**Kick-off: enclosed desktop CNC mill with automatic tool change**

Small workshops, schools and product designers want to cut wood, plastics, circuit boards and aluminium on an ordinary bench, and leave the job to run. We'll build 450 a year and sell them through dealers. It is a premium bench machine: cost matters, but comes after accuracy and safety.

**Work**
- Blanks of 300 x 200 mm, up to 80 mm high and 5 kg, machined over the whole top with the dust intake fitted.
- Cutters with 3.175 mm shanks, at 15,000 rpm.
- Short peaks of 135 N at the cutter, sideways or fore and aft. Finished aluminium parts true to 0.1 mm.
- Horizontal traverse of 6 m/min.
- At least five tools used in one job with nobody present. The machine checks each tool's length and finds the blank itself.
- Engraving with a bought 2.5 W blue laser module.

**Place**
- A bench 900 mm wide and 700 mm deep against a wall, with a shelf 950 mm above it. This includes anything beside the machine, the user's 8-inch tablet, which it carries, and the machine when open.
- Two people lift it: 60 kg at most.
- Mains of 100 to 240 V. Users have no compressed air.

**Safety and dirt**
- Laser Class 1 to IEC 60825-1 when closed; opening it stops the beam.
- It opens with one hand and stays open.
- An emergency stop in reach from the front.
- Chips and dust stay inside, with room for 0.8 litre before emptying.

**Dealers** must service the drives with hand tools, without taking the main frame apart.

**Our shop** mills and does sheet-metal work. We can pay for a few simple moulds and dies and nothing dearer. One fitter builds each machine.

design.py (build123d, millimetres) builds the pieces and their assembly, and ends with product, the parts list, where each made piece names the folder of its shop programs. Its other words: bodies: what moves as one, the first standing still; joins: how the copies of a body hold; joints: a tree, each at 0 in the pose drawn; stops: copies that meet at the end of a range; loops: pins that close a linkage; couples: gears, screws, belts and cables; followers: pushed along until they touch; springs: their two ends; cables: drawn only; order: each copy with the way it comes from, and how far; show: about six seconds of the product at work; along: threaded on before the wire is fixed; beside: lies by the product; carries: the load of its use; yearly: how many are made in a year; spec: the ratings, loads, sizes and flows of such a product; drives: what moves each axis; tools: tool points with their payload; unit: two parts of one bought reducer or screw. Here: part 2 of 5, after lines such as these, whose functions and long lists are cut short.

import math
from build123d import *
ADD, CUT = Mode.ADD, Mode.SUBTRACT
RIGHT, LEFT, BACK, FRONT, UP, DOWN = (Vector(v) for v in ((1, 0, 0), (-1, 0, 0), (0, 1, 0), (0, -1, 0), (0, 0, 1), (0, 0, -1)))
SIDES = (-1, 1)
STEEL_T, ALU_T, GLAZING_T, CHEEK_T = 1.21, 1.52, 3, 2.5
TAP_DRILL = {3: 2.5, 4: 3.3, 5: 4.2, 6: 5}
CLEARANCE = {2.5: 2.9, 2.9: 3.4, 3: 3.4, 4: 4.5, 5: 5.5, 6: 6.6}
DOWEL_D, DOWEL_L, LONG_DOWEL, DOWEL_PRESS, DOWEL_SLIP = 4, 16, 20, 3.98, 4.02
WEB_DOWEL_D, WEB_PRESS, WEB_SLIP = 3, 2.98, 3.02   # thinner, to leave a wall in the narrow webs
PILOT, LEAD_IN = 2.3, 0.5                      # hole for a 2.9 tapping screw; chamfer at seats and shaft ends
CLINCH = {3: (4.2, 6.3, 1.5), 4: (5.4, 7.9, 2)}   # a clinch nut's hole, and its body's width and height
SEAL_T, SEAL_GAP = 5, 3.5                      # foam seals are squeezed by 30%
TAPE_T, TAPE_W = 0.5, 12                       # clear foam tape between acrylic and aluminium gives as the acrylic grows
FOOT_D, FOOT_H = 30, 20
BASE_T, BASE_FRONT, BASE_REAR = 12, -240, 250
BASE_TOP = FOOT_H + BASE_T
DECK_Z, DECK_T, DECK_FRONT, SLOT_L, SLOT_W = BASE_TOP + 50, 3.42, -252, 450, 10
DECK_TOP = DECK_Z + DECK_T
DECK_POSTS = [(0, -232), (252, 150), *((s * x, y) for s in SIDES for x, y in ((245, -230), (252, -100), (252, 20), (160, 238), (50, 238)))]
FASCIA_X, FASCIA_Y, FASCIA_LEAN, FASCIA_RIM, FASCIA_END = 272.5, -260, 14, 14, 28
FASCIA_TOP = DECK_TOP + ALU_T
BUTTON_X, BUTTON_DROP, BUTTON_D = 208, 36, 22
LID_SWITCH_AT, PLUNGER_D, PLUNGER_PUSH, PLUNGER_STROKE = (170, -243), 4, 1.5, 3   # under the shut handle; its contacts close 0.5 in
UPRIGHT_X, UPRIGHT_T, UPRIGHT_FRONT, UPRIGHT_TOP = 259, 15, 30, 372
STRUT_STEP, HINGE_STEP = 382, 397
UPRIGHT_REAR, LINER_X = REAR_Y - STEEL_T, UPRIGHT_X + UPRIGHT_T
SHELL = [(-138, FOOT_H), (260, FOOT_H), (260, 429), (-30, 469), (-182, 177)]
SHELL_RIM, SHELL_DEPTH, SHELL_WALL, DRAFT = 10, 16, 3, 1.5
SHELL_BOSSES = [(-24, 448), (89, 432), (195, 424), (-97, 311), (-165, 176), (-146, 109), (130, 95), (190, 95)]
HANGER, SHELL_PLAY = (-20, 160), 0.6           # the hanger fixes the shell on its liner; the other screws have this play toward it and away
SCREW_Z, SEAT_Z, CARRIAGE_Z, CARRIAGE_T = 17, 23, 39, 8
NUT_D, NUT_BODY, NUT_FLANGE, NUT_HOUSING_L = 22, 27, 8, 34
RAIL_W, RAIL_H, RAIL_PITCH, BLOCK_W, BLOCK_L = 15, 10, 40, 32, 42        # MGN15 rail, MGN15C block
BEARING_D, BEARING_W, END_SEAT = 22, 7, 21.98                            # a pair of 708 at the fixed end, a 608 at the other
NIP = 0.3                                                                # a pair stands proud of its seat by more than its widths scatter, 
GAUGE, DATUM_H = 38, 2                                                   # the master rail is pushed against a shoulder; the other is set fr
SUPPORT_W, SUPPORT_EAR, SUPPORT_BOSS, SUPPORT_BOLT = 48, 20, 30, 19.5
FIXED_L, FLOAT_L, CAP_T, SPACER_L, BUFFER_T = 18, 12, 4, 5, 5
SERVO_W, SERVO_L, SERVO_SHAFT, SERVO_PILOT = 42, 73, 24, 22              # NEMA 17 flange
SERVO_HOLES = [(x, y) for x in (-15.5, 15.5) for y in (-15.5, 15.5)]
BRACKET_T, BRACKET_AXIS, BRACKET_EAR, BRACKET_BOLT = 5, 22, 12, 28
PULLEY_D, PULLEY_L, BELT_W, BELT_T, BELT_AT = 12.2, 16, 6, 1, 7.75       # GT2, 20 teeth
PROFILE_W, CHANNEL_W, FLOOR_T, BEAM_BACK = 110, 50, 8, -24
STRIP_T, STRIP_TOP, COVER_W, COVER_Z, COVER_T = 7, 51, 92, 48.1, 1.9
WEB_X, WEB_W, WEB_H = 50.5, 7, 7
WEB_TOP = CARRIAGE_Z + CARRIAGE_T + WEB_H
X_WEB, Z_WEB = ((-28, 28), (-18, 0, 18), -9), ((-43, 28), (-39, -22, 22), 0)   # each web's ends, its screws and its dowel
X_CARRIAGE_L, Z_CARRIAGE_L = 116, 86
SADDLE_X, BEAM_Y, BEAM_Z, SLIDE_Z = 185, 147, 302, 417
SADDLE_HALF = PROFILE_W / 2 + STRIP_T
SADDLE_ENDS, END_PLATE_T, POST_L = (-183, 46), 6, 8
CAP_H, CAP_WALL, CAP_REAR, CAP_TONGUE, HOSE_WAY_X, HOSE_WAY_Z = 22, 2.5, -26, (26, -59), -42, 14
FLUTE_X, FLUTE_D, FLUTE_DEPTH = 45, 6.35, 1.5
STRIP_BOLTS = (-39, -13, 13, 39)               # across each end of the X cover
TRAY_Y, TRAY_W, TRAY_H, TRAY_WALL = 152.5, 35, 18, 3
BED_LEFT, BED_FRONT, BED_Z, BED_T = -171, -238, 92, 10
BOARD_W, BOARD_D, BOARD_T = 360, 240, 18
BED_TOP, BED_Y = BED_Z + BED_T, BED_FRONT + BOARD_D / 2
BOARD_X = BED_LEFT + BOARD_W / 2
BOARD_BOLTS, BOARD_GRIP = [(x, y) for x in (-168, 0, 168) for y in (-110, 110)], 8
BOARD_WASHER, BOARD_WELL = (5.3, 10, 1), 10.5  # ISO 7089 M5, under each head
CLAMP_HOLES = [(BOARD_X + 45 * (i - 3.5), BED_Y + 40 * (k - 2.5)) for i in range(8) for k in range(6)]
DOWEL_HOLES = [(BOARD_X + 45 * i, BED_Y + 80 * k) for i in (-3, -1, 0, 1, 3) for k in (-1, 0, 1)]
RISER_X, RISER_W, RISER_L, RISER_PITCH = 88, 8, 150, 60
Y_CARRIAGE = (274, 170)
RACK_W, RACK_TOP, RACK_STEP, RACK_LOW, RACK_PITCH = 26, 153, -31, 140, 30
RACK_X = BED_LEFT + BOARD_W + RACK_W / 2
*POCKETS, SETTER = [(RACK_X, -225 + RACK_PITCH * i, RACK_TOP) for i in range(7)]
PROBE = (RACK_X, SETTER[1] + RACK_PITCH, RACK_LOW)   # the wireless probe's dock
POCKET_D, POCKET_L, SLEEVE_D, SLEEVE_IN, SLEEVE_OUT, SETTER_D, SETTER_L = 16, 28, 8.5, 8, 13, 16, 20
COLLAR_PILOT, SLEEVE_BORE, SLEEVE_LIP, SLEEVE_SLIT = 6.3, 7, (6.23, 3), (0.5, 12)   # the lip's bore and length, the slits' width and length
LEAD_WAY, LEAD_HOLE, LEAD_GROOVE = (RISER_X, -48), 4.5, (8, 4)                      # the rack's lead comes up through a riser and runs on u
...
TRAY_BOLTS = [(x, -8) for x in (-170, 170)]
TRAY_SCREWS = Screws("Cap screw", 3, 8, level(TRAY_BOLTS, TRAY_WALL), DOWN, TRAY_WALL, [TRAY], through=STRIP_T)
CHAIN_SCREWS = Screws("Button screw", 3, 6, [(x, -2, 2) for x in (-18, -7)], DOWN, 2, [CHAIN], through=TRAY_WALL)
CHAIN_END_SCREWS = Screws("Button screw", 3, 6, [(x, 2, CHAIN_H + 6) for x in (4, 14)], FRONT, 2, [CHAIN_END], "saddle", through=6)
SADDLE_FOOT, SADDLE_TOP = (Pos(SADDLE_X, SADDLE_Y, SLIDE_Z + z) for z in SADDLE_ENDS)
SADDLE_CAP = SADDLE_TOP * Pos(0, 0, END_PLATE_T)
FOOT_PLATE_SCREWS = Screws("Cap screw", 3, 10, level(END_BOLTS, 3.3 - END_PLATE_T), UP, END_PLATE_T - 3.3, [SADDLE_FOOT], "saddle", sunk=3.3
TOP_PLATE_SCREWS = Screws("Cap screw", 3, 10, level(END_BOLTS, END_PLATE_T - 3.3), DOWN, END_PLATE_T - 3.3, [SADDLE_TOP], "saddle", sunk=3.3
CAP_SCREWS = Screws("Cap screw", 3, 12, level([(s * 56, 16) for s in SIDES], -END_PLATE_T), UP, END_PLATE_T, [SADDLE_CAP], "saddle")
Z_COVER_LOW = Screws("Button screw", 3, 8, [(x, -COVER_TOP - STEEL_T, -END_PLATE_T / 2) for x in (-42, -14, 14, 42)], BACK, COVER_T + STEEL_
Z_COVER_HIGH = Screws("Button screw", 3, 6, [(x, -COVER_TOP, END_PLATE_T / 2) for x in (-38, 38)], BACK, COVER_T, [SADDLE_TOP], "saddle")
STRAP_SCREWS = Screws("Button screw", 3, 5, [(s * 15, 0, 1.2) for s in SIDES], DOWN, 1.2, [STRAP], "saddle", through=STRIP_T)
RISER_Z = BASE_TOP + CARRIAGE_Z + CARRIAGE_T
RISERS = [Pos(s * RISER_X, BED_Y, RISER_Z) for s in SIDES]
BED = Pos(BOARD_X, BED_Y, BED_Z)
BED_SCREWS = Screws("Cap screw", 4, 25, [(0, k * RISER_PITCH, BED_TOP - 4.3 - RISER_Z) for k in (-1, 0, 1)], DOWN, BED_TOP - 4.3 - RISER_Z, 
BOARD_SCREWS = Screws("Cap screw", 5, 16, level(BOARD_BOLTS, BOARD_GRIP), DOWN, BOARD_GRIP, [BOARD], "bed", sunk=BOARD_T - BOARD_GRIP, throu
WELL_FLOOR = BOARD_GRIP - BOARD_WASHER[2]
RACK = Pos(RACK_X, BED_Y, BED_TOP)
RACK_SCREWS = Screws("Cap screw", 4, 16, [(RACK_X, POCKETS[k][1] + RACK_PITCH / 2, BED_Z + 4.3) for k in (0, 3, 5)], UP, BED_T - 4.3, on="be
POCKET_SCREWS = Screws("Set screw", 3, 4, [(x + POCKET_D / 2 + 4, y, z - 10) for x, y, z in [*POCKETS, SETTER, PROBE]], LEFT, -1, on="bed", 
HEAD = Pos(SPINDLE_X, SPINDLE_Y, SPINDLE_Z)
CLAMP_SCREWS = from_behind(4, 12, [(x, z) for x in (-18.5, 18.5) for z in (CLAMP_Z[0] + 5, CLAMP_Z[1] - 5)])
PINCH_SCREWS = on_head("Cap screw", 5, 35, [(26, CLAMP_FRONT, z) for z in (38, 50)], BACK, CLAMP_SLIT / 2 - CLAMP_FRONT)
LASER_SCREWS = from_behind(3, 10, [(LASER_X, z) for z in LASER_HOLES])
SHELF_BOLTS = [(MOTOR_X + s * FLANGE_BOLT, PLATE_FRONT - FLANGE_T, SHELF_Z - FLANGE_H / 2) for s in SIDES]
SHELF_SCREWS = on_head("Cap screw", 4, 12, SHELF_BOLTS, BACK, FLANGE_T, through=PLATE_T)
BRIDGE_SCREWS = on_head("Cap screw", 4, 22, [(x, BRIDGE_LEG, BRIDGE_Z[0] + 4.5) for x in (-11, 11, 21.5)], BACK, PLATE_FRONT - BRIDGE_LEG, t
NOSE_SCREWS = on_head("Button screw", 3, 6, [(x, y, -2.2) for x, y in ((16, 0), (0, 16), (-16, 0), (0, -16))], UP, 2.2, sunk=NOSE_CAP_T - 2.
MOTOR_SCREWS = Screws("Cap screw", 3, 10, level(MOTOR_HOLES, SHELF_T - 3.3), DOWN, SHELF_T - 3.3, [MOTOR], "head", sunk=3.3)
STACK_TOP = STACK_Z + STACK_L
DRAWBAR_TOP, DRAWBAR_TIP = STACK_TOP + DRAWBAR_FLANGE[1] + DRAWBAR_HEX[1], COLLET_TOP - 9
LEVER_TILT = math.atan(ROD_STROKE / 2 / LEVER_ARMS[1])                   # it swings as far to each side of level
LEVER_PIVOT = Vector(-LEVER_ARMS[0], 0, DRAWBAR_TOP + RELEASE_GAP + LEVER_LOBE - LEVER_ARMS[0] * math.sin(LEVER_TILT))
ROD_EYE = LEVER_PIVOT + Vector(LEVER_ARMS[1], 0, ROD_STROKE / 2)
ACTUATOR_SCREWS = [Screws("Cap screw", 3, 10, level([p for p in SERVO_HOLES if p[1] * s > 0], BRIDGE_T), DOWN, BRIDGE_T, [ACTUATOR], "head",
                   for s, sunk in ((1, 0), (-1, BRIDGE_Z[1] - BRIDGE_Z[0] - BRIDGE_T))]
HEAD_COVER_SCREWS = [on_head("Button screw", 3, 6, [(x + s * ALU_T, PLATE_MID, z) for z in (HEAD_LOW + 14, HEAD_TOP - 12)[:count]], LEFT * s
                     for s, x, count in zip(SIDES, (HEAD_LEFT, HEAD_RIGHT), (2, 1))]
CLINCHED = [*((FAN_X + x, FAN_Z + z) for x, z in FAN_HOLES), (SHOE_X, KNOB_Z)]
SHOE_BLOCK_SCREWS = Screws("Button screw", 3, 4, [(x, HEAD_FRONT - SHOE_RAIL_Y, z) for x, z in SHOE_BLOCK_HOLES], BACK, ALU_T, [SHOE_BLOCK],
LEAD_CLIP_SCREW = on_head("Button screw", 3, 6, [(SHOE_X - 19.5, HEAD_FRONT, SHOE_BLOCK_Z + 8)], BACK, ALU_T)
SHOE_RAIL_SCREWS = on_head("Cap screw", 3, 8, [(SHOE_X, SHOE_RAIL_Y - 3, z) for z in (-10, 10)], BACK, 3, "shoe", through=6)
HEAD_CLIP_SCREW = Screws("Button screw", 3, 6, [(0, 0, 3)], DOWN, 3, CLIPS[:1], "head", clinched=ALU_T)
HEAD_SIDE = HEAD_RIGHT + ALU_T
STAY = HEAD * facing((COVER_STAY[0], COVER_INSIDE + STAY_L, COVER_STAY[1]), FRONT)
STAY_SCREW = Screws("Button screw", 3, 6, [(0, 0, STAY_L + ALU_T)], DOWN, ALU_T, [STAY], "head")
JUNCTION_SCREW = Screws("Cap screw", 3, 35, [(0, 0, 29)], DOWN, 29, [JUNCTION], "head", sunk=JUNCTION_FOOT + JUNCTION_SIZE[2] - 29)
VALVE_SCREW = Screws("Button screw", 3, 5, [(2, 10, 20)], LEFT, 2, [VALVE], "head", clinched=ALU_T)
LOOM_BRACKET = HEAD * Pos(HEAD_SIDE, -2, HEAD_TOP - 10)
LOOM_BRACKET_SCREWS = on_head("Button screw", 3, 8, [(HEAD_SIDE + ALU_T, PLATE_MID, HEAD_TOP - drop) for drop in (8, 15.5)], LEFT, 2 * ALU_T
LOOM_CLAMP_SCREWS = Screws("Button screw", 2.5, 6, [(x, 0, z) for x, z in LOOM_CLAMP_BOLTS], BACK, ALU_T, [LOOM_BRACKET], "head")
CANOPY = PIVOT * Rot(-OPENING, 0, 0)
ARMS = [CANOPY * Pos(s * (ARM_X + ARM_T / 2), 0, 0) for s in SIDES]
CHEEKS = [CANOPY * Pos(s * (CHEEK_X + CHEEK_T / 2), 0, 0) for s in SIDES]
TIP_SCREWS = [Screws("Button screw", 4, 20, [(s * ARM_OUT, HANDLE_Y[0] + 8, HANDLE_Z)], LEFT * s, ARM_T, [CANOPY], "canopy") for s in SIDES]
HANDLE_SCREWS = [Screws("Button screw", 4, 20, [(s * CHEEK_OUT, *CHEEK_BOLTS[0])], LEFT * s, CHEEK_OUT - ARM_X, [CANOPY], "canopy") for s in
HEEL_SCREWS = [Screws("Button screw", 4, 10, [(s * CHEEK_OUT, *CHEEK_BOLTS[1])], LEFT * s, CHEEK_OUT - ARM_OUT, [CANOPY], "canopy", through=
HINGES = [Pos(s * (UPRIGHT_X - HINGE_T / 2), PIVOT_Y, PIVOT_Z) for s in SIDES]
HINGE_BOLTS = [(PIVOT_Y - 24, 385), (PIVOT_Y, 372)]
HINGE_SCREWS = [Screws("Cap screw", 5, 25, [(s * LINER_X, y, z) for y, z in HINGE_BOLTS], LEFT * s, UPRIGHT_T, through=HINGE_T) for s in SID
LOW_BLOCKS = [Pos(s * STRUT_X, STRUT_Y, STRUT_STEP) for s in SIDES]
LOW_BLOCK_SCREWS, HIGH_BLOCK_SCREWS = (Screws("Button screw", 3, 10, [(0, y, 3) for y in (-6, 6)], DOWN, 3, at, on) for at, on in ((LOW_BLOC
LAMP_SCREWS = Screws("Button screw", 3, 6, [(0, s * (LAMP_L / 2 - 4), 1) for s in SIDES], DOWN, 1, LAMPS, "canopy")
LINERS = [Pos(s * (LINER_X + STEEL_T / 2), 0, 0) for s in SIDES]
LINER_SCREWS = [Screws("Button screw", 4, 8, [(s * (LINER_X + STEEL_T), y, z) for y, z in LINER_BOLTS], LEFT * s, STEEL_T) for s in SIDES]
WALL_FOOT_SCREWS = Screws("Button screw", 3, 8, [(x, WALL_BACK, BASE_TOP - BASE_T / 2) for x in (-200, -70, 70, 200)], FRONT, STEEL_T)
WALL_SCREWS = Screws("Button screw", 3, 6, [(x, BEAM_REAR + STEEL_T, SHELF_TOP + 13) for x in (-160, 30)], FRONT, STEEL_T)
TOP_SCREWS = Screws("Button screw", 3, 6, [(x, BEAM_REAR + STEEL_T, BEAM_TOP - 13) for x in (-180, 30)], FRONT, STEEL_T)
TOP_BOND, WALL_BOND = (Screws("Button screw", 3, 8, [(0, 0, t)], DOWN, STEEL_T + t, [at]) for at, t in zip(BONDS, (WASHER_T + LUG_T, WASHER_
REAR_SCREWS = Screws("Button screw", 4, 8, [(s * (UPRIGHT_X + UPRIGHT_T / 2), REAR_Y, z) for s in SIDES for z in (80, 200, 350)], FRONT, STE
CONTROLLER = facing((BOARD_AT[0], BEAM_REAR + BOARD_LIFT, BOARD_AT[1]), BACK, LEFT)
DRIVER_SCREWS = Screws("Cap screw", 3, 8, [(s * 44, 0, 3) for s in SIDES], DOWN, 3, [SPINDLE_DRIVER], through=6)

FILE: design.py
# ---------------------------------------------------------------- base, deck and bed


def make_base_plate():
    with BuildPart() as part:
        half = [(BASE_X, BASE_FRONT, 4), (BASE_X, FASCIA_END + 1, 10), (LINER_X, FASCIA_END + 8), (LINER_X, BASE_REAR)]
        prism(half + [(-p[0], *p[1:]) for p in half[::-1]], "z", FOOT_H, BASE_TOP)
        pocket = BRACKETS[0].position
        prism(rectangle(76, 86, 6, (0, pocket.Y + 35)), "z", pocket.Z, BASE_TOP, CUT)   # the Y servo lies 5 lower
        holes(UPRIGHT_DOWELS + BEARER_DOWELS, DOWEL_PRESS, BASE_T)
        holes(level(DECK_POSTS, BASE_TOP), 3, 7)
        holes(level(DECK_POSTS, BASE_TOP), TAP_DRILL[3], 9)
        screw_holes(part, clear=[BEARER_SCREWS, UPRIGHT_SCREWS, RACK_CLIP_SCREW], tap=[FOOT_SCREWS, Y.support_screws, BRACKET_SCREWS[0], WALL_FOOT_SCREWS, *FASCIA_SCREWS])
    return part.part


def make_rail_bearer():
    """One dowel fixes it; the other stands in a slot, and only sets its direction."""
    fixing, guiding = (p - BEARERS[1].position for p in BEARER_DOWELS)
    with BuildPart() as part:
        block(20, Y.rail, (0, SEAT_Z))
        block((RAIL_W / 2, 10), Y.rail, (SEAT_Z, SEAT_Z + DATUM_H))
        holes([fixing], DOWEL_SLIP, DOWEL_L / 2 + 2, UP, LEAD_IN)
        slots([guiding], DOWEL_SLIP, DOWEL_L / 2 + 1, UP, BACK)
        screw_holes(part, BEARERS[0], tap=[Y.rail_screws, BEARER_SCREWS])
    return part.part


def make_deck():
    with BuildPart() as part:
        half = [(BASE_X - 2, DECK_FRONT, 3), (BASE_X - 2, FASCIA_END), (UPRIGHT_X - 0.5, FASCIA_END), (UPRIGHT_X - 0.5, BASE_REAR - 0.5)]
        prism(half + [(-p[0], *p[1:]) for p in half[::-1]], "z", DECK_Z, DECK_TOP)
        with BuildSketch(Plane.XY.offset(DECK_Z)):
            with Locations(*((s * RISER_X, 0) for s in SIDES)):
                SlotOverall(SLOT_L, SLOT_W, rotation=90)
            with Locations(DUCT_HOLE):
                Circle(DUCT_HOLE_D / 2)
            with Locations(LID_SWITCH_AT):
                Circle(PLUNGER_D / 2 + 0.5)
        extrude(amount=DECK_T, mode=CUT)
        screw_holes(part, clear=[DECK_SCREWS, LID_SWITCH_SCREWS])
    return part.part


def make_fascia():
    """A rim with the leaning front and two sides folded down from it."""
    fold, inner = 2 * ALU_T, FASCIA_X - FASCIA_RIM
    nose = [(FASCIA_Y + FASCIA_RIM, FASCIA_TOP), (FASCIA_Y, FASCIA_TOP), (FASCIA_Y + FASCIA_LEAN, FOOT_H)]
    behind = beside(nose[1:], ALU_T + 0.3)
    with BuildPart() as part:
        prism(bent(nose, ALU_T), "x", fold - FASCIA_X + 0.5, FASCIA_X - fold - 0.5)
        ear = [tuple(Vector(0, *nose[1]) + FASCIA_DOWN * 6)[1:], nose[2]]
        prism(ear + beside(ear, ALU_T)[::-1], "x", -FASCIA_X, FASCIA_X)
        for s in SIDES:
            rim = [(s * inner, FASCIA_TOP), (s * FASCIA_X, FASCIA_TOP), (s * FASCIA_X, FASCIA_TOP - 6)]
            prism(bent(rim[::-s], ALU_T), "y", FASCIA_Y + 4.5, FASCIA_END)
            wall = [(behind[0][0] + 1.3, FASCIA_TOP - 6), (FASCIA_END, FASCIA_TOP - 6), (FASCIA_END, FOOT_H), (behind[1][0], FOOT_H)]
            prism(wall, "x", s * BASE_X, s * FASCIA_X)
        holes([BUTTON.position], BUTTON_D + 0.2, ALU_T, -Plane(BUTTON).z_dir)
        screw_holes(part, clear=FASCIA_SCREWS)
    return part.part


def make_y_carriage():
    with BuildPart() as part:
        prism(rectangle(*Y_CARRIAGE, 6), "z", CARRIAGE_Z, CARRIAGE_Z + CARRIAGE_T)
        prism(rectangle(130, 70, 12, (0, 30)), "z", CARRIAGE_Z, CARRIAGE_Z + CARRIAGE_T, CUT)
        holes([(LEAD_WAY[0], LEAD_WAY[1] - BED_Y, CARRIAGE_Z)], LEAD_HOLE, CARRIAGE_T, UP)
        screw_holes(part, Y.frame, clear=[Y.block_screws, Y.housing_screws], tap=[BED_SCREWS])
    return part.part


LEAD_SLEEVE = (3, LEAD_HOLE + 0.1, BED_Z - RISER_Z + CARRIAGE_T + 1)     # grips the rack's lead in carriage and riser, and keeps it from chafing


def make_riser():
    with BuildPart() as part:
        prism(rectangle(RISER_W, RISER_L, 2), "z", 0, BED_Z - RISER_Z)
        holes([(0, LEAD_WAY[1] - BED_Y, 0)], LEAD_HOLE, BED_Z - RISER_Z, UP)
        screw_holes(part, RISERS[0], passing=[BED_SCREWS])
    return part.part


def make_bed_plate():
    with BuildPart() as part:
        prism(rectangle(BOARD_W + RACK_W, BOARD_D, 1, (RACK_W / 2, 0)), "z", 0, BED_T)
        on_top = lambda points: [(x - BOARD_X, y - BED_Y, BED_T) for x, y in points]
        holes(on_top(CLAMP_HOLES), 5, BED_T)                 # M5 for the clamps
        holes(on_top(DOWEL_HOLES), 4.1, 7)                   # for the locator's 4 mm dowels
        x, y, rack, (wide, deep) = LEAD_WAY[0] - BOARD_X, LEAD_WAY[1] - BED_Y, RACK_X - BOARD_X, LEAD_GROOVE
        start, r, end = x - wide / 2, wide / 2 - 0.1, PROBE[1] - BED_Y + wide
        prism([(start, y - wide / 2, r), (rack + wide, y - wide / 2, r), (rack + wide, end, r), (rack - wide, end, r), (rack - wide, y + wide / 2, r), (start, y + wide / 2, r)], "z", BED_T - deep, BED_T, CUT)
        prism(rectangle(18, wide - 1, r - 0.5, (start + 9.5, y)), "z", 0, BED_T, CUT)
        screw_holes(part, BED, clear=[BED_SCREWS, RACK_SCREWS], tap=[BOARD_SCREWS])
    return part.part


def make_spoilboard():
    with BuildPart() as part:
        block(BOARD_W, BOARD_D, (0, BOARD_T))
        on_top = lambda points: [(x - BOARD_X, y - BED_Y, BOARD_T) for x, y in points]
        holes(on_top(CLAMP_HOLES), CLEARANCE[5], BOARD_T)
        holes(on_top(DOWEL_HOLES), 4.1, BOARD_T)
        holes(level(BOARD_BOLTS, BOARD_T), BOARD_WELL, BOARD_T - WELL_FLOOR)
        holes(level(BOARD_BOLTS, BOARD_T), CLEARANCE[5], BOARD_T)
    return part.part


def make_tool_rack():
    with BuildPart() as part:
        block(RACK_W, BOARD_D, (0, RACK_TOP - BED_TOP))
        block(RACK_W, (RACK_STEP - BED_Y, BOARD_D / 2), (RACK_LOW - BED_TOP, RACK_TOP - BED_TOP), CUT)
        here = lambda points: [Vector(p) - RACK.position for p in points]
        holes(here([*POCKETS, PROBE]), POCKET_D, POCKET_L + 1, lead_in=LEAD_IN)
        holes(here([SETTER]), SETTER_D, SETTER_L, lead_in=LEAD_IN)
        holes(here([SETTER]), 13, RACK_TOP - BED_TOP)        # for the leads
        holes(here([PROBE]), 13, RACK_LOW - BED_TOP)
        screw_holes(part, RACK, tap=[RACK_SCREWS, POCKET_SCREWS])
    return part.part


def make_tool_pocket():
    r = POCKET_D / 2 - 0.03
    with BuildPart() as part:
        turned([(2.5, -POCKET_L), (r - LEAD_IN, -POCKET_L), (r, LEAD_IN - POCKET_L), (r, 0), (12, 0), (12, 1.5), (11.5, 2), (SLEEVE_D / 2 + LEAD_IN, 2),
                (SLEEVE_D / 2, 2 - LEAD_IN), (SLEEVE_D / 2, -SLEEVE_IN), (2.5, -SLEEVE_IN)])
    return part.part


def make_pocket_sleeve():
    """Four fingers grip the pilot of the cutter's collar with 6 N, and so draw it from the open collet; the collar's flange rests on their mouth. The foot is knurled."""
    r, bore, lip, under = SLEEVE_D / 2 + 0.04, SLEEVE_BORE / 2, SLEEVE_LIP[0] / 2, SLEEVE_OUT - SLEEVE_LIP[1]
    with BuildPart() as part:
        turned([(bore, -SLEEVE_IN), (r - LEAD_IN, -SLEEVE_IN), (r, LEAD_IN - SLEEVE_IN), (r, SLEEVE_OUT - 0.2), (r - 0.2, SLEEVE_OUT), (lip + 0.3, SLEEVE_OUT), (lip, SLEEVE_OUT - 0.3),
                (lip, under), (bore, under)])
        cross_slits(SLEEVE_SLIT[0], (SLEEVE_OUT - SLEEVE_SLIT[1], SLEEVE_OUT))
    return part.part


# ---------------------------------------------------------------- pieces that the three axes share


def support_body(y):
    block(SUPPORT_W, y, (0, SUPPORT_EAR))
    block(SUPPORT_BOSS, y, (0, SCREW_Z + SUPPORT_BOSS / 2))


def make_fixed_support():
    with BuildPart() as part:
        support_body((0, FIXED_L - NIP))
        holes([(0, FIXED_L - NIP, SCREW_Z)], BEARING_D, 2 * BEARING_W - NIP, FRONT, LEAD_IN)
        holes([(0, 0, SCREW_Z)], 18.5, FIXED_L, BACK)
        screw_holes(part, Y.fixed, clear=[Y.support_screws], tap=[Y.cap_screws, Y.sensor_screw])
    return part.part


def make_end_support():
    """The journal slides in this bearing, so that the screw may grow when warm."""
    with BuildPart() as part:
        support_body((-FLOAT_L, 0))
        holes([(0, -FLOAT_L, SCREW_Z)], END_SEAT, BEARING_W, BACK, LEAD_IN)
        holes([(0, 0, SCREW_Z)], 15, FLOAT_L, FRONT)
        screw_holes(part, Y.floating, clear=[Y.support_screws])
    return part.part


def make_bearing_cap():
    with BuildPart() as part:
        prism(rectangle(SUPPORT_BOSS, SUPPORT_BOSS, 3), "z", 0, CAP_T)
        holes([(0, 0, CAP_T)], 18.5, CAP_T)
        screw_holes(part, Y.on_screw(FIXED_L), clear=[Y.cap_screws])
    return part.part


def make_bearing_spacer():
    with BuildPart() as part:
        turned(rectangle(1.9, SPACER_L, at=(5.05, SPACER_L / 2)))
    return part.part


def make_buffer():
    with BuildPart() as part:
        rounds([(0, 0, 0)], 24, BUFFER_T)
        holes([(0, 0, 0)], 13, BUFFER_T, UP)
    return part.part


def make_nut_housing():
    with BuildPart() as part:
        block(42, (0, NUT_HOUSING_L), (2, CARRIAGE_Z))
        holes([(0, 0, SCREW_Z)], NUT_D, NUT_BODY + 1, BACK, LEAD_IN)
        holes([(0, 0, SCREW_Z)], 14, NUT_HOUSING_L, BACK)
        screw_holes(part, Y.nut, tap=[Y.nut_screws, Y.housing_screws])
    return part.part


def make_servo_bracket():
    """A wall for the servo's flange, with an ear on each side of the servo. Its slots tension the X belt, and line the Y servo up with its screw."""
    inner, outer = SERVO_W / 2 + 1.5, BRACKET_BOLT + 6
    with BuildPart() as part:
        half = [(outer, 0), (outer, BRACKET_EAR - 1), (inner, BRACKET_EAR - 1, 5), (inner, 2 * BRACKET_AXIS - 1, 3)]
        prism(half + [(-p[0], *p[1:]) for p in half[::-1]], "y", -BRACKET_T, 0)
        for s in SIDES:
            block((s * inner, s * outer), (0, 18), (0, BRACKET_EAR - 1))
        slots([(0, 0, BRACKET_AXIS)], SERVO_PILOT + 0.1, BRACKET_T, FRONT, UP)
        slots([(x, 0, BRACKET_AXIS + z) for x, z in SERVO_HOLES], CLEARANCE[3], BRACKET_T, FRONT, UP)
        screw_holes(part, BRACKETS[0], clear=[BRACKET_SCREWS[0]])
    return part.part


def carriage(drive, length, dowels, web_screws):
    """Two lips bear on the inner flanks of the master rail's blocks."""
    flank, top = GAUGE - BLOCK_W / 2, CARRIAGE_Z + CARRIAGE_T
    with BuildPart() as part:
        prism(rectangle(2 * WEB_X + WEB_W + 1, length, 2), "z", CARRIAGE_Z, top)
        for s in SIDES:
            block((flank - 4, flank), (s * (length / 2 - 16), s * length / 2), (CARRIAGE_Z - 1.5, CARRIAGE_Z))
        holes(level(dowels, top), WEB_PRESS, CARRIAGE_T)
        screw_holes(part, drive.frame, clear=[drive.block_screws, drive.housing_screws], tap=web_screws)
    return part.part


def make_x_carriage():
    return carriage(X, X_CARRIAGE_L, X_DOWELS, [SADDLE_SCREWS])


def make_z_carriage():
    return carriage(Z, Z_CARRIAGE_L, Z_DOWELS, HEAD_SCREWS)


def web(ends, bolts, dowel):
    """A bar that reaches from the carriage through the slot beside the cover."""
    with BuildPart() as part:
        prism(rectangle(WEB_W, ends[1] - ends[0], 2, (0, sum(ends) / 2)), "z", 0, WEB_H)
        holes([(0, y, WEB_H) for y in bolts], CLEARANCE[4], WEB_H)
        holes([(0, dowel, WEB_H)], WEB_DOWEL_D + 0.1, WEB_H)
    return part.part


def make_x_web():
    return web(*X_WEB)


def make_z_web():
    return web(*Z_WEB)


# ---------------------------------------------------------------- gantry


def make_right_upright():
    with BuildPart() as part:
        prism([(UPRIGHT_FRONT, BASE_TOP), (UPRIGHT_REAR, BASE_TOP), (UPRIGHT_REAR, HINGE_STEP), (180, HINGE_STEP, 3), (172, STRUT_STEP, 9), (138, STRUT_STEP, 3),
               (130, UPRIGHT_TOP, 9), (UPRIGHT_FRONT, UPRIGHT_TOP, 12)], "x", -UPRIGHT_T / 2, UPRIGHT_T / 2)
        for window in (rectangle(146, 112, 10, (143, 176)), rectangle(48, 110, 10, (91, 305)), rectangle(40, 110, 10, (196, 305))):
            prism(window, "x", UPRIGHT_T / 2 - 10, UPRIGHT_T / 2, CUT)                       # pockets behind the liner
        holes([(0, y, z) for _, y, z in UPRIGHT_DOWELS], DOWEL_SLIP, DOWEL_L / 2 + 2, UP)
        holes([(UPRIGHT_T / 2, BEAM_Y - z, BEAM_Z + x) for x, z in BEAM_DOWELS], DOWEL_PRESS, UPRIGHT_T, LEFT)
        holes([(UPRIGHT_T / 2, y, z) for y, z in SHELL_BOSSES[-2:]], 9, UPRIGHT_T, LEFT)   # a driver reaches the shell's screws
        holes([(UPRIGHT_T / 2, BEAM_Y - SCREW_Z, BEAM_Z)], BELT_DOOR, UPRIGHT_T, LEFT)     # the X belt is changed through it
        holes([(UPRIGHT_T / 2, *ANTENNA_WAY)], 6.5, UPRIGHT_T, LEFT)
        screw_holes(part, UPRIGHTS[1], clear=[BEAM_SCREWS[1], HINGE_SCREWS[1]], tap=[UPRIGHT_SCREWS, LINER_SCREWS[1], REAR_SCREWS, LOW_BLOCK_SCREWS])
    return part.part


def make_left_upright():
    with BuildPart() as part:
        add(mirror(make_right_upright(), Plane.YZ, mode=Mode.PRIVATE))
    return part.part


DATUM_X = GAUGE + RAIL_W / 2


def profile(back, stock=0):
    """Outline and cells of the extrusion that carries a pair of rails, with stock on the rail seats, the shoulder and the screw's floor."""
    half = [(PROFILE_W / 2, back), (PROFILE_W / 2, SEAT_Z + stock), (CHANNEL_W / 2, SEAT_Z + stock), (CHANNEL_W / 2, stock)]
    shoulder = [(PROFILE_W / 2, SEAT_Z + DATUM_H), (DATUM_X - stock, SEAT_Z + DATUM_H), (DATUM_X - stock, SEAT_Z + stock)]
    cells = [rectangle(18, 15, at=(s * 40, 5.5)) for s in SIDES] + [rectangle(72, 10, at=(0, -13))] * (back < -FLOOR_T)
    return [half[0], *shoulder, *half[2:], *((-x, z) for x, z in half[::-1])], cells


def seats():
    """The flats of that extrusion which are milled together, each from edge to edge; an open edge is overrun."""
    inner = CHANNEL_W / 2
    return [(name, (a, 0, z), (b, 0, z)) for name, a, b, z in (("master rail's seat and shoulder", inner - 2, DATUM_X, SEAT_Z), ("second rail's seat", -PROFILE_W / 2 - 2, 2 - inner, SEAT_Z),
                                                              ("screw's floor", -inner, inner, 0))]


def extruded(back, start, end, stock=0):
    rim, cells = profile(back, stock)
    prism(rim, "y", start, end)
    for cell in cells:
        prism(cell, "y", start, end, CUT)


X_LEAD, Z_LEAD = (236, 283), (34, 15.5)        # holes for the home switches' leads

def make_beam():
    with BuildPart() as part:
        extruded(BEAM_BACK, -UPRIGHT_X, UPRIGHT_X)
        holes([(0, SADDLE_X + X.fixed_y + PULLEY_AT + BELT_AT + BELT_W / 2, 0)], 19, -BEAM_BACK)   # the belt passes to the servo
        for s in SIDES:
            holes([(x, s * UPRIGHT_X, z) for x, z in BEAM_DOWELS], DOWEL_SLIP, DOWEL_L / 2 + 2, FRONT * s)
        holes([(BEAM_Z - X_LEAD[1], X_LEAD[0], 0)], 6.5, -BEAM_BACK)
        holes([(BEAM.inverse() * CONTROLLER * Pos(x, y, -BOARD_LIFT)).position for x, y in BOARD_HOLES], 3, 7, UP)
        holes([(BEAM.inverse() * CONTROLLER * Pos(x, y, -BOARD_LIFT)).position for x, y in BOARD_HOLES], TAP_DRILL[3], 9, UP)
        screw_holes(part, BEAM, tap=[X.rail_screws, X.support_screws, BRACKET_SCREWS[1], X_COVER_SCREWS, WALL_SCREWS, WALL_BOND, TOP_SCREWS, TOP_BOND, DRIVER_SCREWS, *BEAM_SCREWS, *STRIP_SCREWS])
    return part.part


def make_edge_strip():
    with BuildPart() as part:
        block(STRIP_T, 2 * UPRIGHT_X - 1, (BEAM_BACK, STRIP_TOP))
        screw_holes(part, X_STRIPS[1], clear=[STRIP_SCREWS[1]], tap=[TRAY_SCREWS])
    return part.part


def make_cover_post():
    with BuildPart() as part:
        block(2 * DATUM_X - 1, POST_L - 0.5, (0, COVER_Z - SEAT_Z))
        screw_holes(part, X_POSTS[0], passing=[X_COVER_SCREWS], tap=[X_STRIP_SCREWS])
    return part.part


def make_x_cover():
    with BuildPart() as part:
        block(COVER_W, 2 * UPRIGHT_X - 0.5, (COVER_Z, COVER_TOP))
        holes([(at * Pos(x, 0, COVER_TOP - SEAT_Z)).position for at in (BEAM.inverse() * post for post in X_POSTS) for x in STRIP_BOLTS], CLEARANCE[3], COVER_T)
    return part.part


def make_end_strip():
    """Clamps an end of the X cover."""
    with BuildPart() as part:
        block(PROFILE_W - 1, POST_L - 0.5, (X_STRIP_TOP - STEEL_T, X_STRIP_TOP))
        screw_holes(part, X_POSTS[0], clear=[X_COVER_SCREWS, X_STRIP_SCREWS])
    return part.part


def make_chain_tray():
    with BuildPart() as part:
        block(2 * BOX_X, TRAY_W, (0, TRAY_H))
        block(2 * BOX_X, TRAY_W - 2 * TRAY_WALL, (TRAY_WALL, TRAY_H - TRAY_WALL), CUT)
        holes(level(TRAY_BOLTS, TRAY_H), 7, TRAY_WALL)       # for the key
        screw_holes(part, TRAY, clear=[TRAY_SCREWS], tap=[CHAIN_SCREWS])
    return part.part


# ---------------------------------------------------------------- saddle


def make_saddle():
    with BuildPart() as part:
        extruded(-FLOOR_T, *SADDLE_ENDS)
        holes([(Z.frame.inverse() * X.frame * Pos(x, y, WEB_TOP + FLOOR_T)).position for x, y in X_DOWELS], WEB_SLIP, FLOOR_T)
        screw_holes(part, Z.frame, clear=[SADDLE_SCREWS], tap=[Z.rail_screws, Z.support_screws, FOOT_PLATE_SCREWS, TOP_PLATE_SCREWS, CHAIN_END_SCREWS, *CHEEK_SCREWS])
    return part.part


def make_saddle_cheek():
    with BuildPart() as part:
        block(STRIP_T, SADDLE_ENDS[1] - SADDLE_ENDS[0], (-FLOOR_T, STRIP_TOP))
        screw_holes(part, Z_CHEEKS[0], clear=[CHEEK_SCREWS[0]], tap=[STRAP_SCREWS])
    return part.part


def make_saddle_foot():
    with BuildPart() as part:
        prism([(-SADDLE_HALF, -COVER_Z), (SADDLE_HALF, -COVER_Z), (SADDLE_HALF, FLOOR_T, 2), (-SADDLE_HALF, FLOOR_T, 2)], "z", -END_PLATE_T, 0)
        holes([(0, -SCREW_Z, 0)], 14, END_PLATE_T)           # grease reaches the lower bearing
        screw_holes(part, SADDLE_FOOT, clear=[FOOT_PLATE_SCREWS], tap=[Z_COVER_LOW])
    return part.part


def cap_plan(front, corner):
    half = [(SADDLE_HALF, front, corner), (SADDLE_HALF, -CAP_REAR, 8), (CAP_TONGUE[0], -CAP_REAR, 8), (CAP_TONGUE[0], -CAP_TONGUE[1], 8)]
    return half + [(-x, y, r) for x, y, r in half[::-1]]


def make_saddle_top():
    with BuildPart() as part:
        prism(cap_plan(-COVER_Z, 1), "z", 0, END_PLATE_T)
        prism(rectangle(36, 44, 3.5, (0, -SCREW_Z - 4)), "z", 0, END_PLATE_T, CUT)
        slots([(0, Z_CENTRES - SCREW_Z, 0)], SERVO_PILOT + 0.1, END_PLATE_T, UP, BACK)
        slots([(x, Z_CENTRES - SCREW_Z + y, 0) for x, y in SERVO_HOLES], CLEARANCE[3], END_PLATE_T, UP, BACK)
        holes([(*Z_LEAD, END_PLATE_T)], 8, END_PLATE_T)
        screw_holes(part, SADDLE_TOP, clear=[TOP_PLATE_SCREWS, CAP_SCREWS], tap=[Z_COVER_HIGH])
    return part.part


def make_saddle_cap():
    """Covers the Z belt; the dust hose lies in the groove along its left side."""
    wall, rear = CAP_TONGUE[0] - CAP_WALL, -CAP_TONGUE[1] - CAP_WALL
    with BuildPart() as part:
        prism(cap_plan(-STRIP_TOP, 5), "z", 0, CAP_H)
        fillet(part.faces().sort_by(Axis.Z)[-1].edges(), 3)
        prism([(-wall, CAP_WALL - STRIP_TOP, 6), (SADDLE_HALF - 4, CAP_WALL - STRIP_TOP, 6), (SADDLE_HALF - 4, 8, 5), (46, 8, 3), (46, -CAP_REAR - CAP_WALL, 6),
               (wall, -CAP_REAR - CAP_WALL, 10), (wall, rear, 6), (-wall, rear, 6)], "z", 0, CAP_H - CAP_WALL, CUT)
        holes([(FLUTE_X, FLUTE_DEPTH - FLUTE_D / 2 - STRIP_TOP, CAP_H)], FLUTE_D, CAP_H)
        rounds([(HOSE_WAY_X, -STRIP_TOP, HOSE_WAY_Z + 2)], HOSE_D + 1, STRIP_TOP - CAP_REAR + 8, BACK, CUT)
        block((HOSE_WAY_X - (HOSE_D + 1) / 2, HOSE_WAY_X + (HOSE_D + 1) / 2), (-STRIP_TOP, 8 - CAP_REAR), (HOSE_WAY_Z + 2, CAP_H), CUT)
        screw_holes(part, SADDLE_CAP, tap=[CAP_SCREWS])
    return part.part


def make_z_cover():
    with BuildPart() as part:
        block(COVER_W, (SADDLE_ENDS[0] - END_PLATE_T, SADDLE_ENDS[1] + END_PLATE_T), (COVER_Z, COVER_TOP))
        screw_holes(part, Z.frame, clear=[Z_COVER_HIGH], passing=[Z_COVER_LOW])
    return part.part


def make_cover_strip():
    with BuildPart() as part:
        block(2 * SADDLE_HALF, (SADDLE_ENDS[0] - END_PLATE_T - 1, SADDLE_ENDS[0]), (COVER_TOP, COVER_TOP + STEEL_T))
        screw_holes(part, Z.frame, clear=[Z_COVER_LOW])
    return part.part


# ---------------------------------------------------------------- head and spindle


def make_head_plate():
    stay = (HEAD.inverse() * STAY).position
    with BuildPart() as part:
        block((HEAD_LEFT, HEAD_RIGHT), (PLATE_FRONT, PLATE_BACK), (HEAD_LOW, HEAD_TOP - 2 * ALU_T))
        holes([(HEAD.inverse() * Z.frame * Pos(x, y, WEB_TOP)).position for x, y in Z_DOWELS], WEB_SLIP, PLATE_T, FRONT)
        holes([stay], 7, PLATE_T, FRONT)
        holes([stay], 3, PLATE_T, BACK)
        screw_holes(part, HEAD, clear=[CLAMP_SCREWS, LASER_SCREWS, *HEAD_SCREWS[:2]], tap=[SHELF_SCREWS, BRIDGE_SCREWS, LOOM_BRACKET_SCREWS, *HEAD_COVER_SCREWS])
        holes([(HEAD.inverse() * place).position for place in HEAD_SCREWS[2].places], CLEARANCE[4], BUTTRESS_GRIP, BACK)
    return part.part


def make_spindle_clamp():
    """Its buttress is bolted through the head plate to the Z carriage, so that the plate doesn't bend in a cut along Y."""
    right = BUTTRESS_X[1]
    with BuildPart() as part:
        prism([(-24, PLATE_FRONT), (-24, -12), (-11, CLAMP_FRONT), (32, CLAMP_FRONT), (32, -8, 6), (right, -4), (right, PLATE_FRONT)], "z", *CLAMP_Z)
        block(BUTTRESS_X, (BUTTRESS_Y, PLATE_FRONT), (CLAMP_Z[1], BUTTRESS_TOP))
        holes([(0, 0, CLAMP_Z[1])], HOUSING_D, CLAMP_Z[1] - CLAMP_Z[0], lead_in=LEAD_IN)
        block((0, right), CLAMP_SLIT, CLAMP_Z, CUT)
        screw_holes(part, HEAD, clear=[PINCH_SCREWS, HEAD_SCREWS[2]], tap=[PINCH_SCREWS, CLAMP_SCREWS, JUNCTION_SCREW])
    return part.part


NOSE_PAIR_TOP = NOSE_PAIR_AT + 2 * SPINDLE_BEARING[2]


def make_spindle_housing():
    """Its collar rests on the clamp, which sets the belt's line and the lever's gap and takes the release's push."""
    r, collar, seat, rear = HOUSING_D / 2 - 0.01, HOUSING_COLLAR / 2, SPINDLE_BEARING[1] / 2, REAR_BEARING_AT - 2
    with BuildPart() as part:
        turned([(seat + LEAD_IN, 0), (r - LEAD_IN, 0), (r, LEAD_IN), (r, CLAMP_Z[1]), (collar, CLAMP_Z[1]), (collar, HOUSING_L - LEAD_IN),
                (collar - LEAD_IN, HOUSING_L), (seat + LEAD_IN, HOUSING_L), (seat, HOUSING_L - LEAD_IN), (seat, rear), (10.5, rear), (10.5, NOSE_PAIR_TOP), (seat, NOSE_PAIR_TOP), (seat, LEAD_IN)])
        screw_holes(part, HEAD, tap=[NOSE_SCREWS])
    return part.part


def make_nose_cap():
    """Its spigot clamps the nose bearings; the close bore keeps dust out."""
    r, spigot, bore = HOUSING_D / 2 - 0.05, SPINDLE_BEARING[1] / 2 - 0.05, NOSE_D / 2 + 0.25
    with BuildPart() as part:
        turned([(bore, -NOSE_CAP_T), (r, -NOSE_CAP_T), (r, -NIP), (spigot, -NIP), (spigot, NOSE_PAIR_AT), (10.5, NOSE_PAIR_AT), (10.5, 0), (bore, 0)])
        screw_holes(part, HEAD, clear=[NOSE_SCREWS])
    return part.part


def taper_r(z):
    return TAPER_D / 2 - (z - NOSE_Z) * math.tan(math.radians(TAPER))


def taper_z(r):
    return NOSE_Z + (TAPER_D / 2 - r) / math.tan(math.radians(TAPER))


SHAFT_THREAD, COLLET_STOP = BIG_PULLEY_Z + BIG_PULLEY_L - 1, COLLET_TOP + 0.6   # an empty collet is drawn up to this shoulder


def make_spindle_shaft():
    r, nose, way, seat = SPINDLE_BEARING[0] / 2, NOSE_D / 2, DRAWBAR_D / 2 + 0.1, COLLET_D / 2
    with BuildPart() as part:
        turned([(TAPER_D / 2, NOSE_Z), (nose - LEAD_IN, NOSE_Z), (nose, NOSE_Z + LEAD_IN), (nose, NOSE_PAIR_AT), (r, NOSE_PAIR_AT), (r, SHAFT_TOP - 0.7),
                (r - 0.7, SHAFT_TOP), (way, SHAFT_TOP), (way, COLLET_STOP), (seat, COLLET_STOP), (seat, taper_z(seat))])
        block(NOSE_D, (-r, 0.5 - r), (SHAFT_THREAD - 7, SHAFT_THREAD), CUT)      # flat for the pulley's set screw
    return part.part


def make_spindle_sleeve():
    with BuildPart() as part:
        turned([(6.05, NOSE_PAIR_TOP), (8, NOSE_PAIR_TOP), (8, REAR_BEARING_AT), (6.05, REAR_BEARING_AT)])
    return part.part


CONE_END, THREAD_MOUTH, DRAWBAR_RELIEF = NOSE_Z + COLLET_CONE, (5.2, 1.5), (3.8, 2)
RELIEF_Z = COLLET_TOP - DRAWBAR_RELIEF[1]


def make_collet():
    """For 3.175 mm shanks; drawn free, as the shank slides in. The cone bears only round the shank, and the fingers' long thin necks close on it with under 6 N each."""
    r, nose, neck = COLLET_D / 2 - 0.03, TAPER_D / 2, COLLET_NECK / 2
    with BuildPart() as part:
        turned([(0, COLLET_NOSE), (nose, COLLET_NOSE), (nose, NOSE_Z), (taper_r(CONE_END), CONE_END), (neck, CONE_END), (neck, COLLET_GUIDE), (r, COLLET_GUIDE),
                (r, COLLET_TOP - LEAD_IN), (r - LEAD_IN, COLLET_TOP), (0, COLLET_TOP)])
        holes([(0, 0, COLLET_NOSE)], COLLET_BORE, COLLET_GRIP, UP, LEAD_IN)
        holes([(0, 0, COLLET_TOP)], TAP_DRILL[5], COLLET_TOP - COLLET_NOSE - COLLET_GRIP)
        holes([(0, 0, COLLET_TOP)], 5, COLLET_THREAD)
        holes([(0, 0, COLLET_TOP)], *THREAD_MOUTH)
        cross_slits(COLLET_SLIT, (COLLET_NOSE, COLLET_NOSE + COLLET_SLIT_L))
        for s in SIDES:                                      # a spanner holds it here, with a pin in its bore
            block((s * COLLET_FLATS[0] / 2, s * nose), NOSE_D, (COLLET_NOSE, COLLET_NOSE + COLLET_FLATS[1]), CUT)
    return part.part


def make_drawbar():
    """Its M5 starts 4 deep with the discs still free. Screwed home by its hexagon, its shoulder meets the collet and sets their load."""
    r, relief, flange, under = DRAWBAR_D / 2, DRAWBAR_RELIEF[0] / 2, DRAWBAR_FLANGE[0] / 2, STACK_TOP + DRAWBAR_FLANGE[1]
    with BuildPart() as part:
        turned([(0, DRAWBAR_TIP), (1.9, DRAWBAR_TIP), (2.5, DRAWBAR_TIP + 0.6), (2.5, RELIEF_Z), (relief, RELIEF_Z), (relief, COLLET_TOP), (r, COLLET_TOP),
                (r, STACK_TOP), (flange, STACK_TOP), (flange, under), (0, under)])
        hexagon(DRAWBAR_HEX[0], under, DRAWBAR_TOP)
    return part.part


LEVER_END, LEVER_EYE, FORK_ROOT, FORK_W, MOUTH_ROOT, MOUTH_W = LEVER_ARMS[1] + 0.5, 4.1, 13.5, 4.2, 16.5, 2.1


def make_release_lever():
    """About its pivot. The lobe pushes the drawbar, four times as hard as the rod's pin pushes the fork."""
    lobe, lean = LEVER_ARMS[0], math.asin((LEVER_LOBE - LEVER_BOSS) / LEVER_ARMS[0])
    flank = [(x - r * math.sin(lean), r * math.cos(lean)) for x, r in ((0, LEVER_BOSS), (lobe, LEVER_LOBE))]
    with BuildPart() as part:
        with BuildSketch() as side:
            Circle(LEVER_BOSS)
            with Locations((lobe, 0)):
                Circle(LEVER_LOBE)
            Polygon(*flank[::-1], *((x, -y) for x, y in flank), align=None)
            SlotCenterPoint(((lobe + LEVER_END) / 2, 0), (LEVER_END, 0), LEVER_H)
            fillet([v for v in side.vertices() if lobe < v.X < FORK_ROOT], 3.3)
            Circle(LEVER_EYE / 2, mode=CUT)
        extrude(amount=LEVER_W / 2, both=True)
        block((MOUTH_ROOT, LEVER_END + LEVER_H), MOUTH_W, LEVER_W, CUT)
        block((FORK_ROOT, LEVER_END + LEVER_H), 2 * LEVER_LOBE, FORK_W, CUT)
    return part.part


def make_motor_shelf():
    """It slides on the slots in its flange to tension the spindle's belt."""
    wide, face, top = FLANGE_BOLT + 5, PLATE_FRONT - FLANGE_T, SHELF_Z + SHELF_T
    half = [(wide, PLATE_FRONT), (wide, face), (14, -15, 5)]
    with BuildPart() as part:
        prism([(MOTOR_X - x, *rest) for x, *rest in half] + [(MOTOR_X + x, *rest) for x, *rest in half[::-1]], "z", SHELF_Z - FLANGE_H, top)
        block((MOTOR_X - wide, MOTOR_X + wide), (-15, face), (SHELF_Z - FLANGE_H, SHELF_Z), CUT)
        holes([(MOTOR_X, 0, top)], 13.1, SHELF_T, lead_in=LEAD_IN)
        slots(SHELF_BOLTS, CLEARANCE[4], FLANGE_T, BACK, RIGHT)
        screw_holes(part, HEAD, clear=[MOTOR_SCREWS])
    return part.part


def make_actuator_bridge():
    """Carries the actuator, and the lever in a pocket whose floor ends its stroke."""
    (low, top), front = BRIDGE_Z, -SERVO_W / 2
    floor = LEVER_PIVOT.Z - LEVER_END * math.sin(LEVER_TILT) - LEVER_H / 2
    with BuildPart() as part:
        prism([(front, top), (front, top - BRIDGE_T), (BRIDGE_CHEEK, top - BRIDGE_T), (BRIDGE_CHEEK, BRIDGE_UNDER), (BRIDGE_LEG, BRIDGE_UNDER), (BRIDGE_LEG, low), (PLATE_FRONT, low), (PLATE_FRONT, top)],
              "x", *BRIDGE_X)
        prism(rectangle(19, 13, 5, (BRIDGE_X[1], PLATE_FRONT + 1)), "z", low, top, CUT)     # it passes a screw of the head plate
        prism(rectangle(32, LEVER_W + 0.4, 3.3, (4, 0)), "z", floor, top, CUT)
        holes([(ROD_EYE.X, 0, top)], SERVO_PILOT + 0.1, 2.5, lead_in=LEAD_IN)
        holes([(0, 0, BRIDGE_UNDER)], DRAWBAR_FLANGE[0] + 2, 4, UP)
        holes([LEVER_PIVOT + BACK * BRIDGE_CHEEK], DOWEL_PRESS, LONG_DOWEL / 2 + 1 - BRIDGE_CHEEK, BACK)
        screw_holes(part, HEAD, clear=[*ACTUATOR_SCREWS, BRIDGE_SCREWS])
    return part.part


LOOM_ENTRY, LOOM_WINDOW, CHAIN_ENTRY, CHAIN_WINDOW = (-17.5, 91), (20, 16, 5), (-248, 397.5), (15, 27, 4)


def make_head_cover():
    """A front with two sides and a roof folded back from it."""
    left, fold = HEAD_LEFT - ALU_T, 2 * ALU_T
    with BuildPart() as part:
        prism(bent([(left, PLATE_BACK), (left, HEAD_FRONT), (HEAD_SIDE, HEAD_FRONT), (HEAD_SIDE, PLATE_BACK)], ALU_T), "z", HEAD_LOW, HEAD_TOP - fold - 0.5)
        prism(bent([(PLATE_BACK, HEAD_TOP), (HEAD_FRONT, HEAD_TOP), (HEAD_FRONT, HEAD_TOP - 10)], ALU_T), "x", left + fold + 0.5, HEAD_SIDE - fold - 0.5)
        holes([(FAN_X, HEAD_FRONT, FAN_Z)], 72, ALU_T, BACK)
        holes([(x, HEAD_FRONT, z) for x, z in CLINCHED], CLINCH[4][0], ALU_T, BACK)
        prism(rectangle(*LOOM_WINDOW, LOOM_ENTRY), "x", HEAD_RIGHT, HEAD_SIDE, CUT)
        screw_holes(part, HEAD, clear=[SHOE_BLOCK_SCREWS, LEAD_CLIP_SCREW, STAY_SCREW, *HEAD_COVER_SCREWS], passing=[LOOM_BRACKET_SCREWS], tap=[HEAD_CLIP_SCREW, VALVE_SCREW])
    return part.part


def make_loom_bracket():
    """Carries the clamp that the head's leads hang from."""
    with BuildPart() as part:
        prism(bent([(0, 36), (0, 0), (14.4, 0)], ALU_T), "z", -10, 10)
        screw_holes(part, LOOM_BRACKET, clear=[LOOM_BRACKET_SCREWS, LOOM_CLAMP_SCREWS])
    return part.part


def make_shoe_bracket():
    left, back = THUMB[0] - 6.5, SHOE_RAIL_Y + 6
    with BuildPart() as part:
        prism([(left, -18), (SHOE_X + 4.5, -18), (SHOE_X + 4.5, 16), (SHOE_X - 5, 16), (SHOE_X - 5, 3 - NOSE_CAP_T, 3.5), (left, 3 - NOSE_CAP_T)], "y", SHOE_RAIL_Y, back)
        block((left, SHOE_X - 5), (SHOE_ARM_Y, back), (-18, -NOSE_CAP_T))
        block((left, SHOE_X - 5), (SHOE_ARM_Y - 6, back), (-NOSE_CAP_T, 3 - NOSE_CAP_T))   # the shoe's arm lies under this ledge, and can't swivel
        holes([(THUMB[0], SHOE_ARM_Y, THUMB[1])], 4, back - SHOE_ARM_Y, BACK)
        screw_holes(part, HEAD, tap=[SHOE_RAIL_SCREWS])
    return part.part


def keyhole(ring, lobe, plane, arm=False):
    """A ring round the nose, with a lobe under the hose."""
    with BuildSketch(plane) as sketch:
        Circle(ring)
        SlotCenterPoint((PORT[0] / 2, PORT[1] / 2), PORT, 2 * lobe)
        if arm:
            with Locations((THUMB[0] - 6.5, SHOE_ARM_Y - 8)):
                Rectangle(-THUMB[0] + 6.5, 8, align=(Align.MIN, Align.MIN))
        corners = [v for v in sketch.vertices() if abs(Vector(v).length - ring) < 0.01 and v.Y < -1 or arm and -14 < v.X < -8 and v.Y > SHOE_ARM_Y - 9]
        fillet(corners, 3.5)
    return sketch.sketch


SHOE_LOW = -NOSE_CAP_T - SHOE_H


def make_dust_shoe():
    with BuildPart() as part:
        extrude(keyhole(SHOE_D / 2, CUFF_D / 2, Plane.XY.offset(SHOE_LOW), arm=True), SHOE_H)
        extrude(keyhole(SHOE_D / 2 - 3, CUFF_D / 2 - 3, Plane.XY.offset(SHOE_LOW)), SHOE_H - 3, mode=CUT)
        rounds([(*PORT, -NOSE_CAP_T)], HOSE_D, 10)
        holes([(*PORT, SHOE_LOW)], HOSE_D - 4, SHOE_H + 10, UP)
        holes([(0, 0, SHOE_LOW)], NOSE_D + 4, SHOE_H, UP)
        holes([(THUMB[0], SHOE_ARM_Y, THUMB[1])], 4.1, 8, FRONT)
    return part.part


def make_shoe_floor():
    with BuildPart() as part:
        extrude(keyhole(SHOE_D / 2, CUFF_D / 2, Plane.XY.offset(SHOE_LOW - SHOE_FLOOR_T)), SHOE_FLOOR_T)
        holes([(0, 0, SHOE_LOW)], SHOE_D - 8, SHOE_FLOOR_T)
        holes([(0, -k * RACK_PITCH, SHOE_LOW) for k in (1, 2)], 6, SHOE_FLOOR_T)   # at a tool change the next two shanks stand up into the shoe
    return part.part


# ---------------------------------------------------------------- canopy


def make_canopy_arm():
    over = beside(ARM_PATH, ARM_W)
    with BuildPart() as part:
        prism([(HANDLE_Y[0], SOLE, HANDLE_R), (*ARM_PATH[0], 1), (*ARM_PATH[1], 5), (*ARM_PATH[2], 5), ARM_PATH[3], over[3], (*over[2], 5), (*over[1], 5),
               (over[0][0] - 1, SOLE + HANDLE_H, 5), (HANDLE_Y[0], SOLE + HANDLE_H, HANDLE_R)], "x", -ARM_T / 2, ARM_T / 2)
        rounds([(-ARM_T / 2, 0, 0)], ARM_W, ARM_T, RIGHT)
        holes([(ARM_T / 2, 0, 0)], 10, ARM_T, LEFT)
        screw_holes(part, ARMS[1], clear=[TIP_SCREWS[1]], passing=[HANDLE_SCREWS[1]], tap=[HEEL_SCREWS[1], HIGH_BLOCK_SCREWS, LAMP_SCREWS])
    return part.part


def handle_section():
    return [(HANDLE_Y[0], SOLE, HANDLE_R), (HANDLE_Y[1], SOLE, 1), (HANDLE_Y[1], SOLE + HANDLE_H, 1), (HANDLE_Y[0], SOLE + HANDLE_H, HANDLE_R)]

def make_handle():
    with BuildPart() as part:
        prism(handle_section(), "x", -ARM_X, ARM_X)
        screw_holes(part, CANOPY, tap=[*TIP_SCREWS, *HANDLE_SCREWS])
    return part.part


def hood_path():
    """The hood's outside, from the rear edge over the roof and down the curved front."""
    sweep = math.radians(HOOD_SWEEP)
    waist = HOOD_WAIST + HOOD_R * math.tan(sweep / 2)
    brow = (HOOD_FRONT + HOOD_BROW * math.sin(sweep), waist + HOOD_BROW * math.cos(sweep), 8)
    return [HOOD_REAR[1], (*HOOD_REAR[0], 8), brow, (HOOD_FRONT, waist, HOOD_R), (HOOD_FRONT, SOLE + HANDLE_H + TAPE_T)]


def make_hood():
    with BuildPart() as part:
        prism(bent(hood_path(), GLAZING_T), "x", -CHEEK_X, CHEEK_X)
    return part.part


def make_canopy_cheek():
    under = beside(ARM_PATH, 2)
    with BuildPart() as part:
        prism([*hood_path()[:-1], (HOOD_FRONT, SOLE + 3), (under[0][0], SOLE + 3), (*under[1], 5), (*under[2], 5), (-9, under[3][1]), (-9, 10, 5), (HOOD_REAR[1][0], 10)], "x", -CHEEK_T / 2, CHEEK_T / 2)
        screw_holes(part, CHEEKS[1], clear=[HANDLE_SCREWS[1], HEEL_SCREWS[1]])
    return part.part


def make_front_seal():
    with BuildPart() as part:
        block(2 * ARM_OUT, (HANDLE_Y[1] - SEAL_W, HANDLE_Y[1]), (SOLE - SEAL_T, SOLE))
        block((LID_SWITCH_AT[0] - 4, LID_SWITCH_AT[0] + 4), (HANDLE_Y[1] - 6, HANDLE_Y[1]), (SOLE - SEAL_T, SOLE), CUT)   # for the lid switch
    return part.part


def make_side_seal():
    with BuildPart() as part:
        block(ARM_T, (HANDLE_Y[1], ARM_PATH[0][0] - 1), (SOLE - SEAL_T, SOLE))
    return part.part


def make_hinge_plate():
    """It also closes a rear corner of the electronics compartment."""
    with BuildPart() as part:
        prism([(HINGE_FRONT, -49, 3), (9, -49, 3), (9, 9, 8), (-9, 9, 3), (-14, BOX_TOP - PIVOT_Z, 6), (HINGE_FRONT, BOX_TOP - PIVOT_Z, 1)], "x", -HINGE_T / 2, HINGE_T / 2)
        holes([(HINGE_T / 2, 0, 0)], 6, HINGE_T, LEFT)
        screw_holes(part, HINGES[1], tap=[HINGE_SCREWS[1]])
    return part.part


def make_strut_block():
    w, length, h = STRUT_BLOCK
    with BuildPart() as part:
        prism(rectangle(w, length, 1.5), "z", 0, h)
        block(w / 2, length, (3, h), CUT)
        holes([(w / 2, 0, STRUT_PIN)], 5, w, LEFT)
        screw_holes(part, LOW_BLOCKS[1], clear=[LOW_BLOCK_SCREWS])
    return part.part


# ---------------------------------------------------------------- liners, shells and rear compartment


def make_liner():
    with BuildPart() as part:
        edge = beside(SHELL, SHELL_WALL + 0.3, closed=True)
        prism([(*p, 2) for p in edge], "x", -STEEL_T / 2, STEEL_T / 2)
        across = lambda points: [(STEEL_T / 2, y, z) for y, z in points]
        holes(across([*BEAM_BOLTS, *HINGE_BOLTS]), 10, STEEL_T, LEFT)             # heads of the frame's screws stand through
        holes(across([(STRUT_Y, STRUT_STEP + STRUT_PIN), ANTENNA_WAY]), 10, STEEL_T, LEFT)
        holes(across([(BEAM_Y - SCREW_Z, BEAM_Z)]), BELT_DOOR, STEEL_T, LEFT)
        holes(across([(PIVOT_Y, PIVOT_Z)]), 14, STEEL_T, LEFT)
        hanger, *bosses = map(Vector, across([HANGER, *SHELL_BOSSES]))
        holes([hanger], CLEARANCE[3], STEEL_T, LEFT)
        for boss in bosses:
            slots([boss], CLEARANCE[3], STEEL_T, LEFT, boss - hanger, SHELL_PLAY)
        for y, z in FASCIA_BOLTS:
            prism(rectangle(10, 12, 2, (y, z - 1)), "x", -STEEL_T, STEEL_T, CUT)
        screw_holes(part, LINERS[1], clear=[LINER_SCREWS[1]])
    return part.part
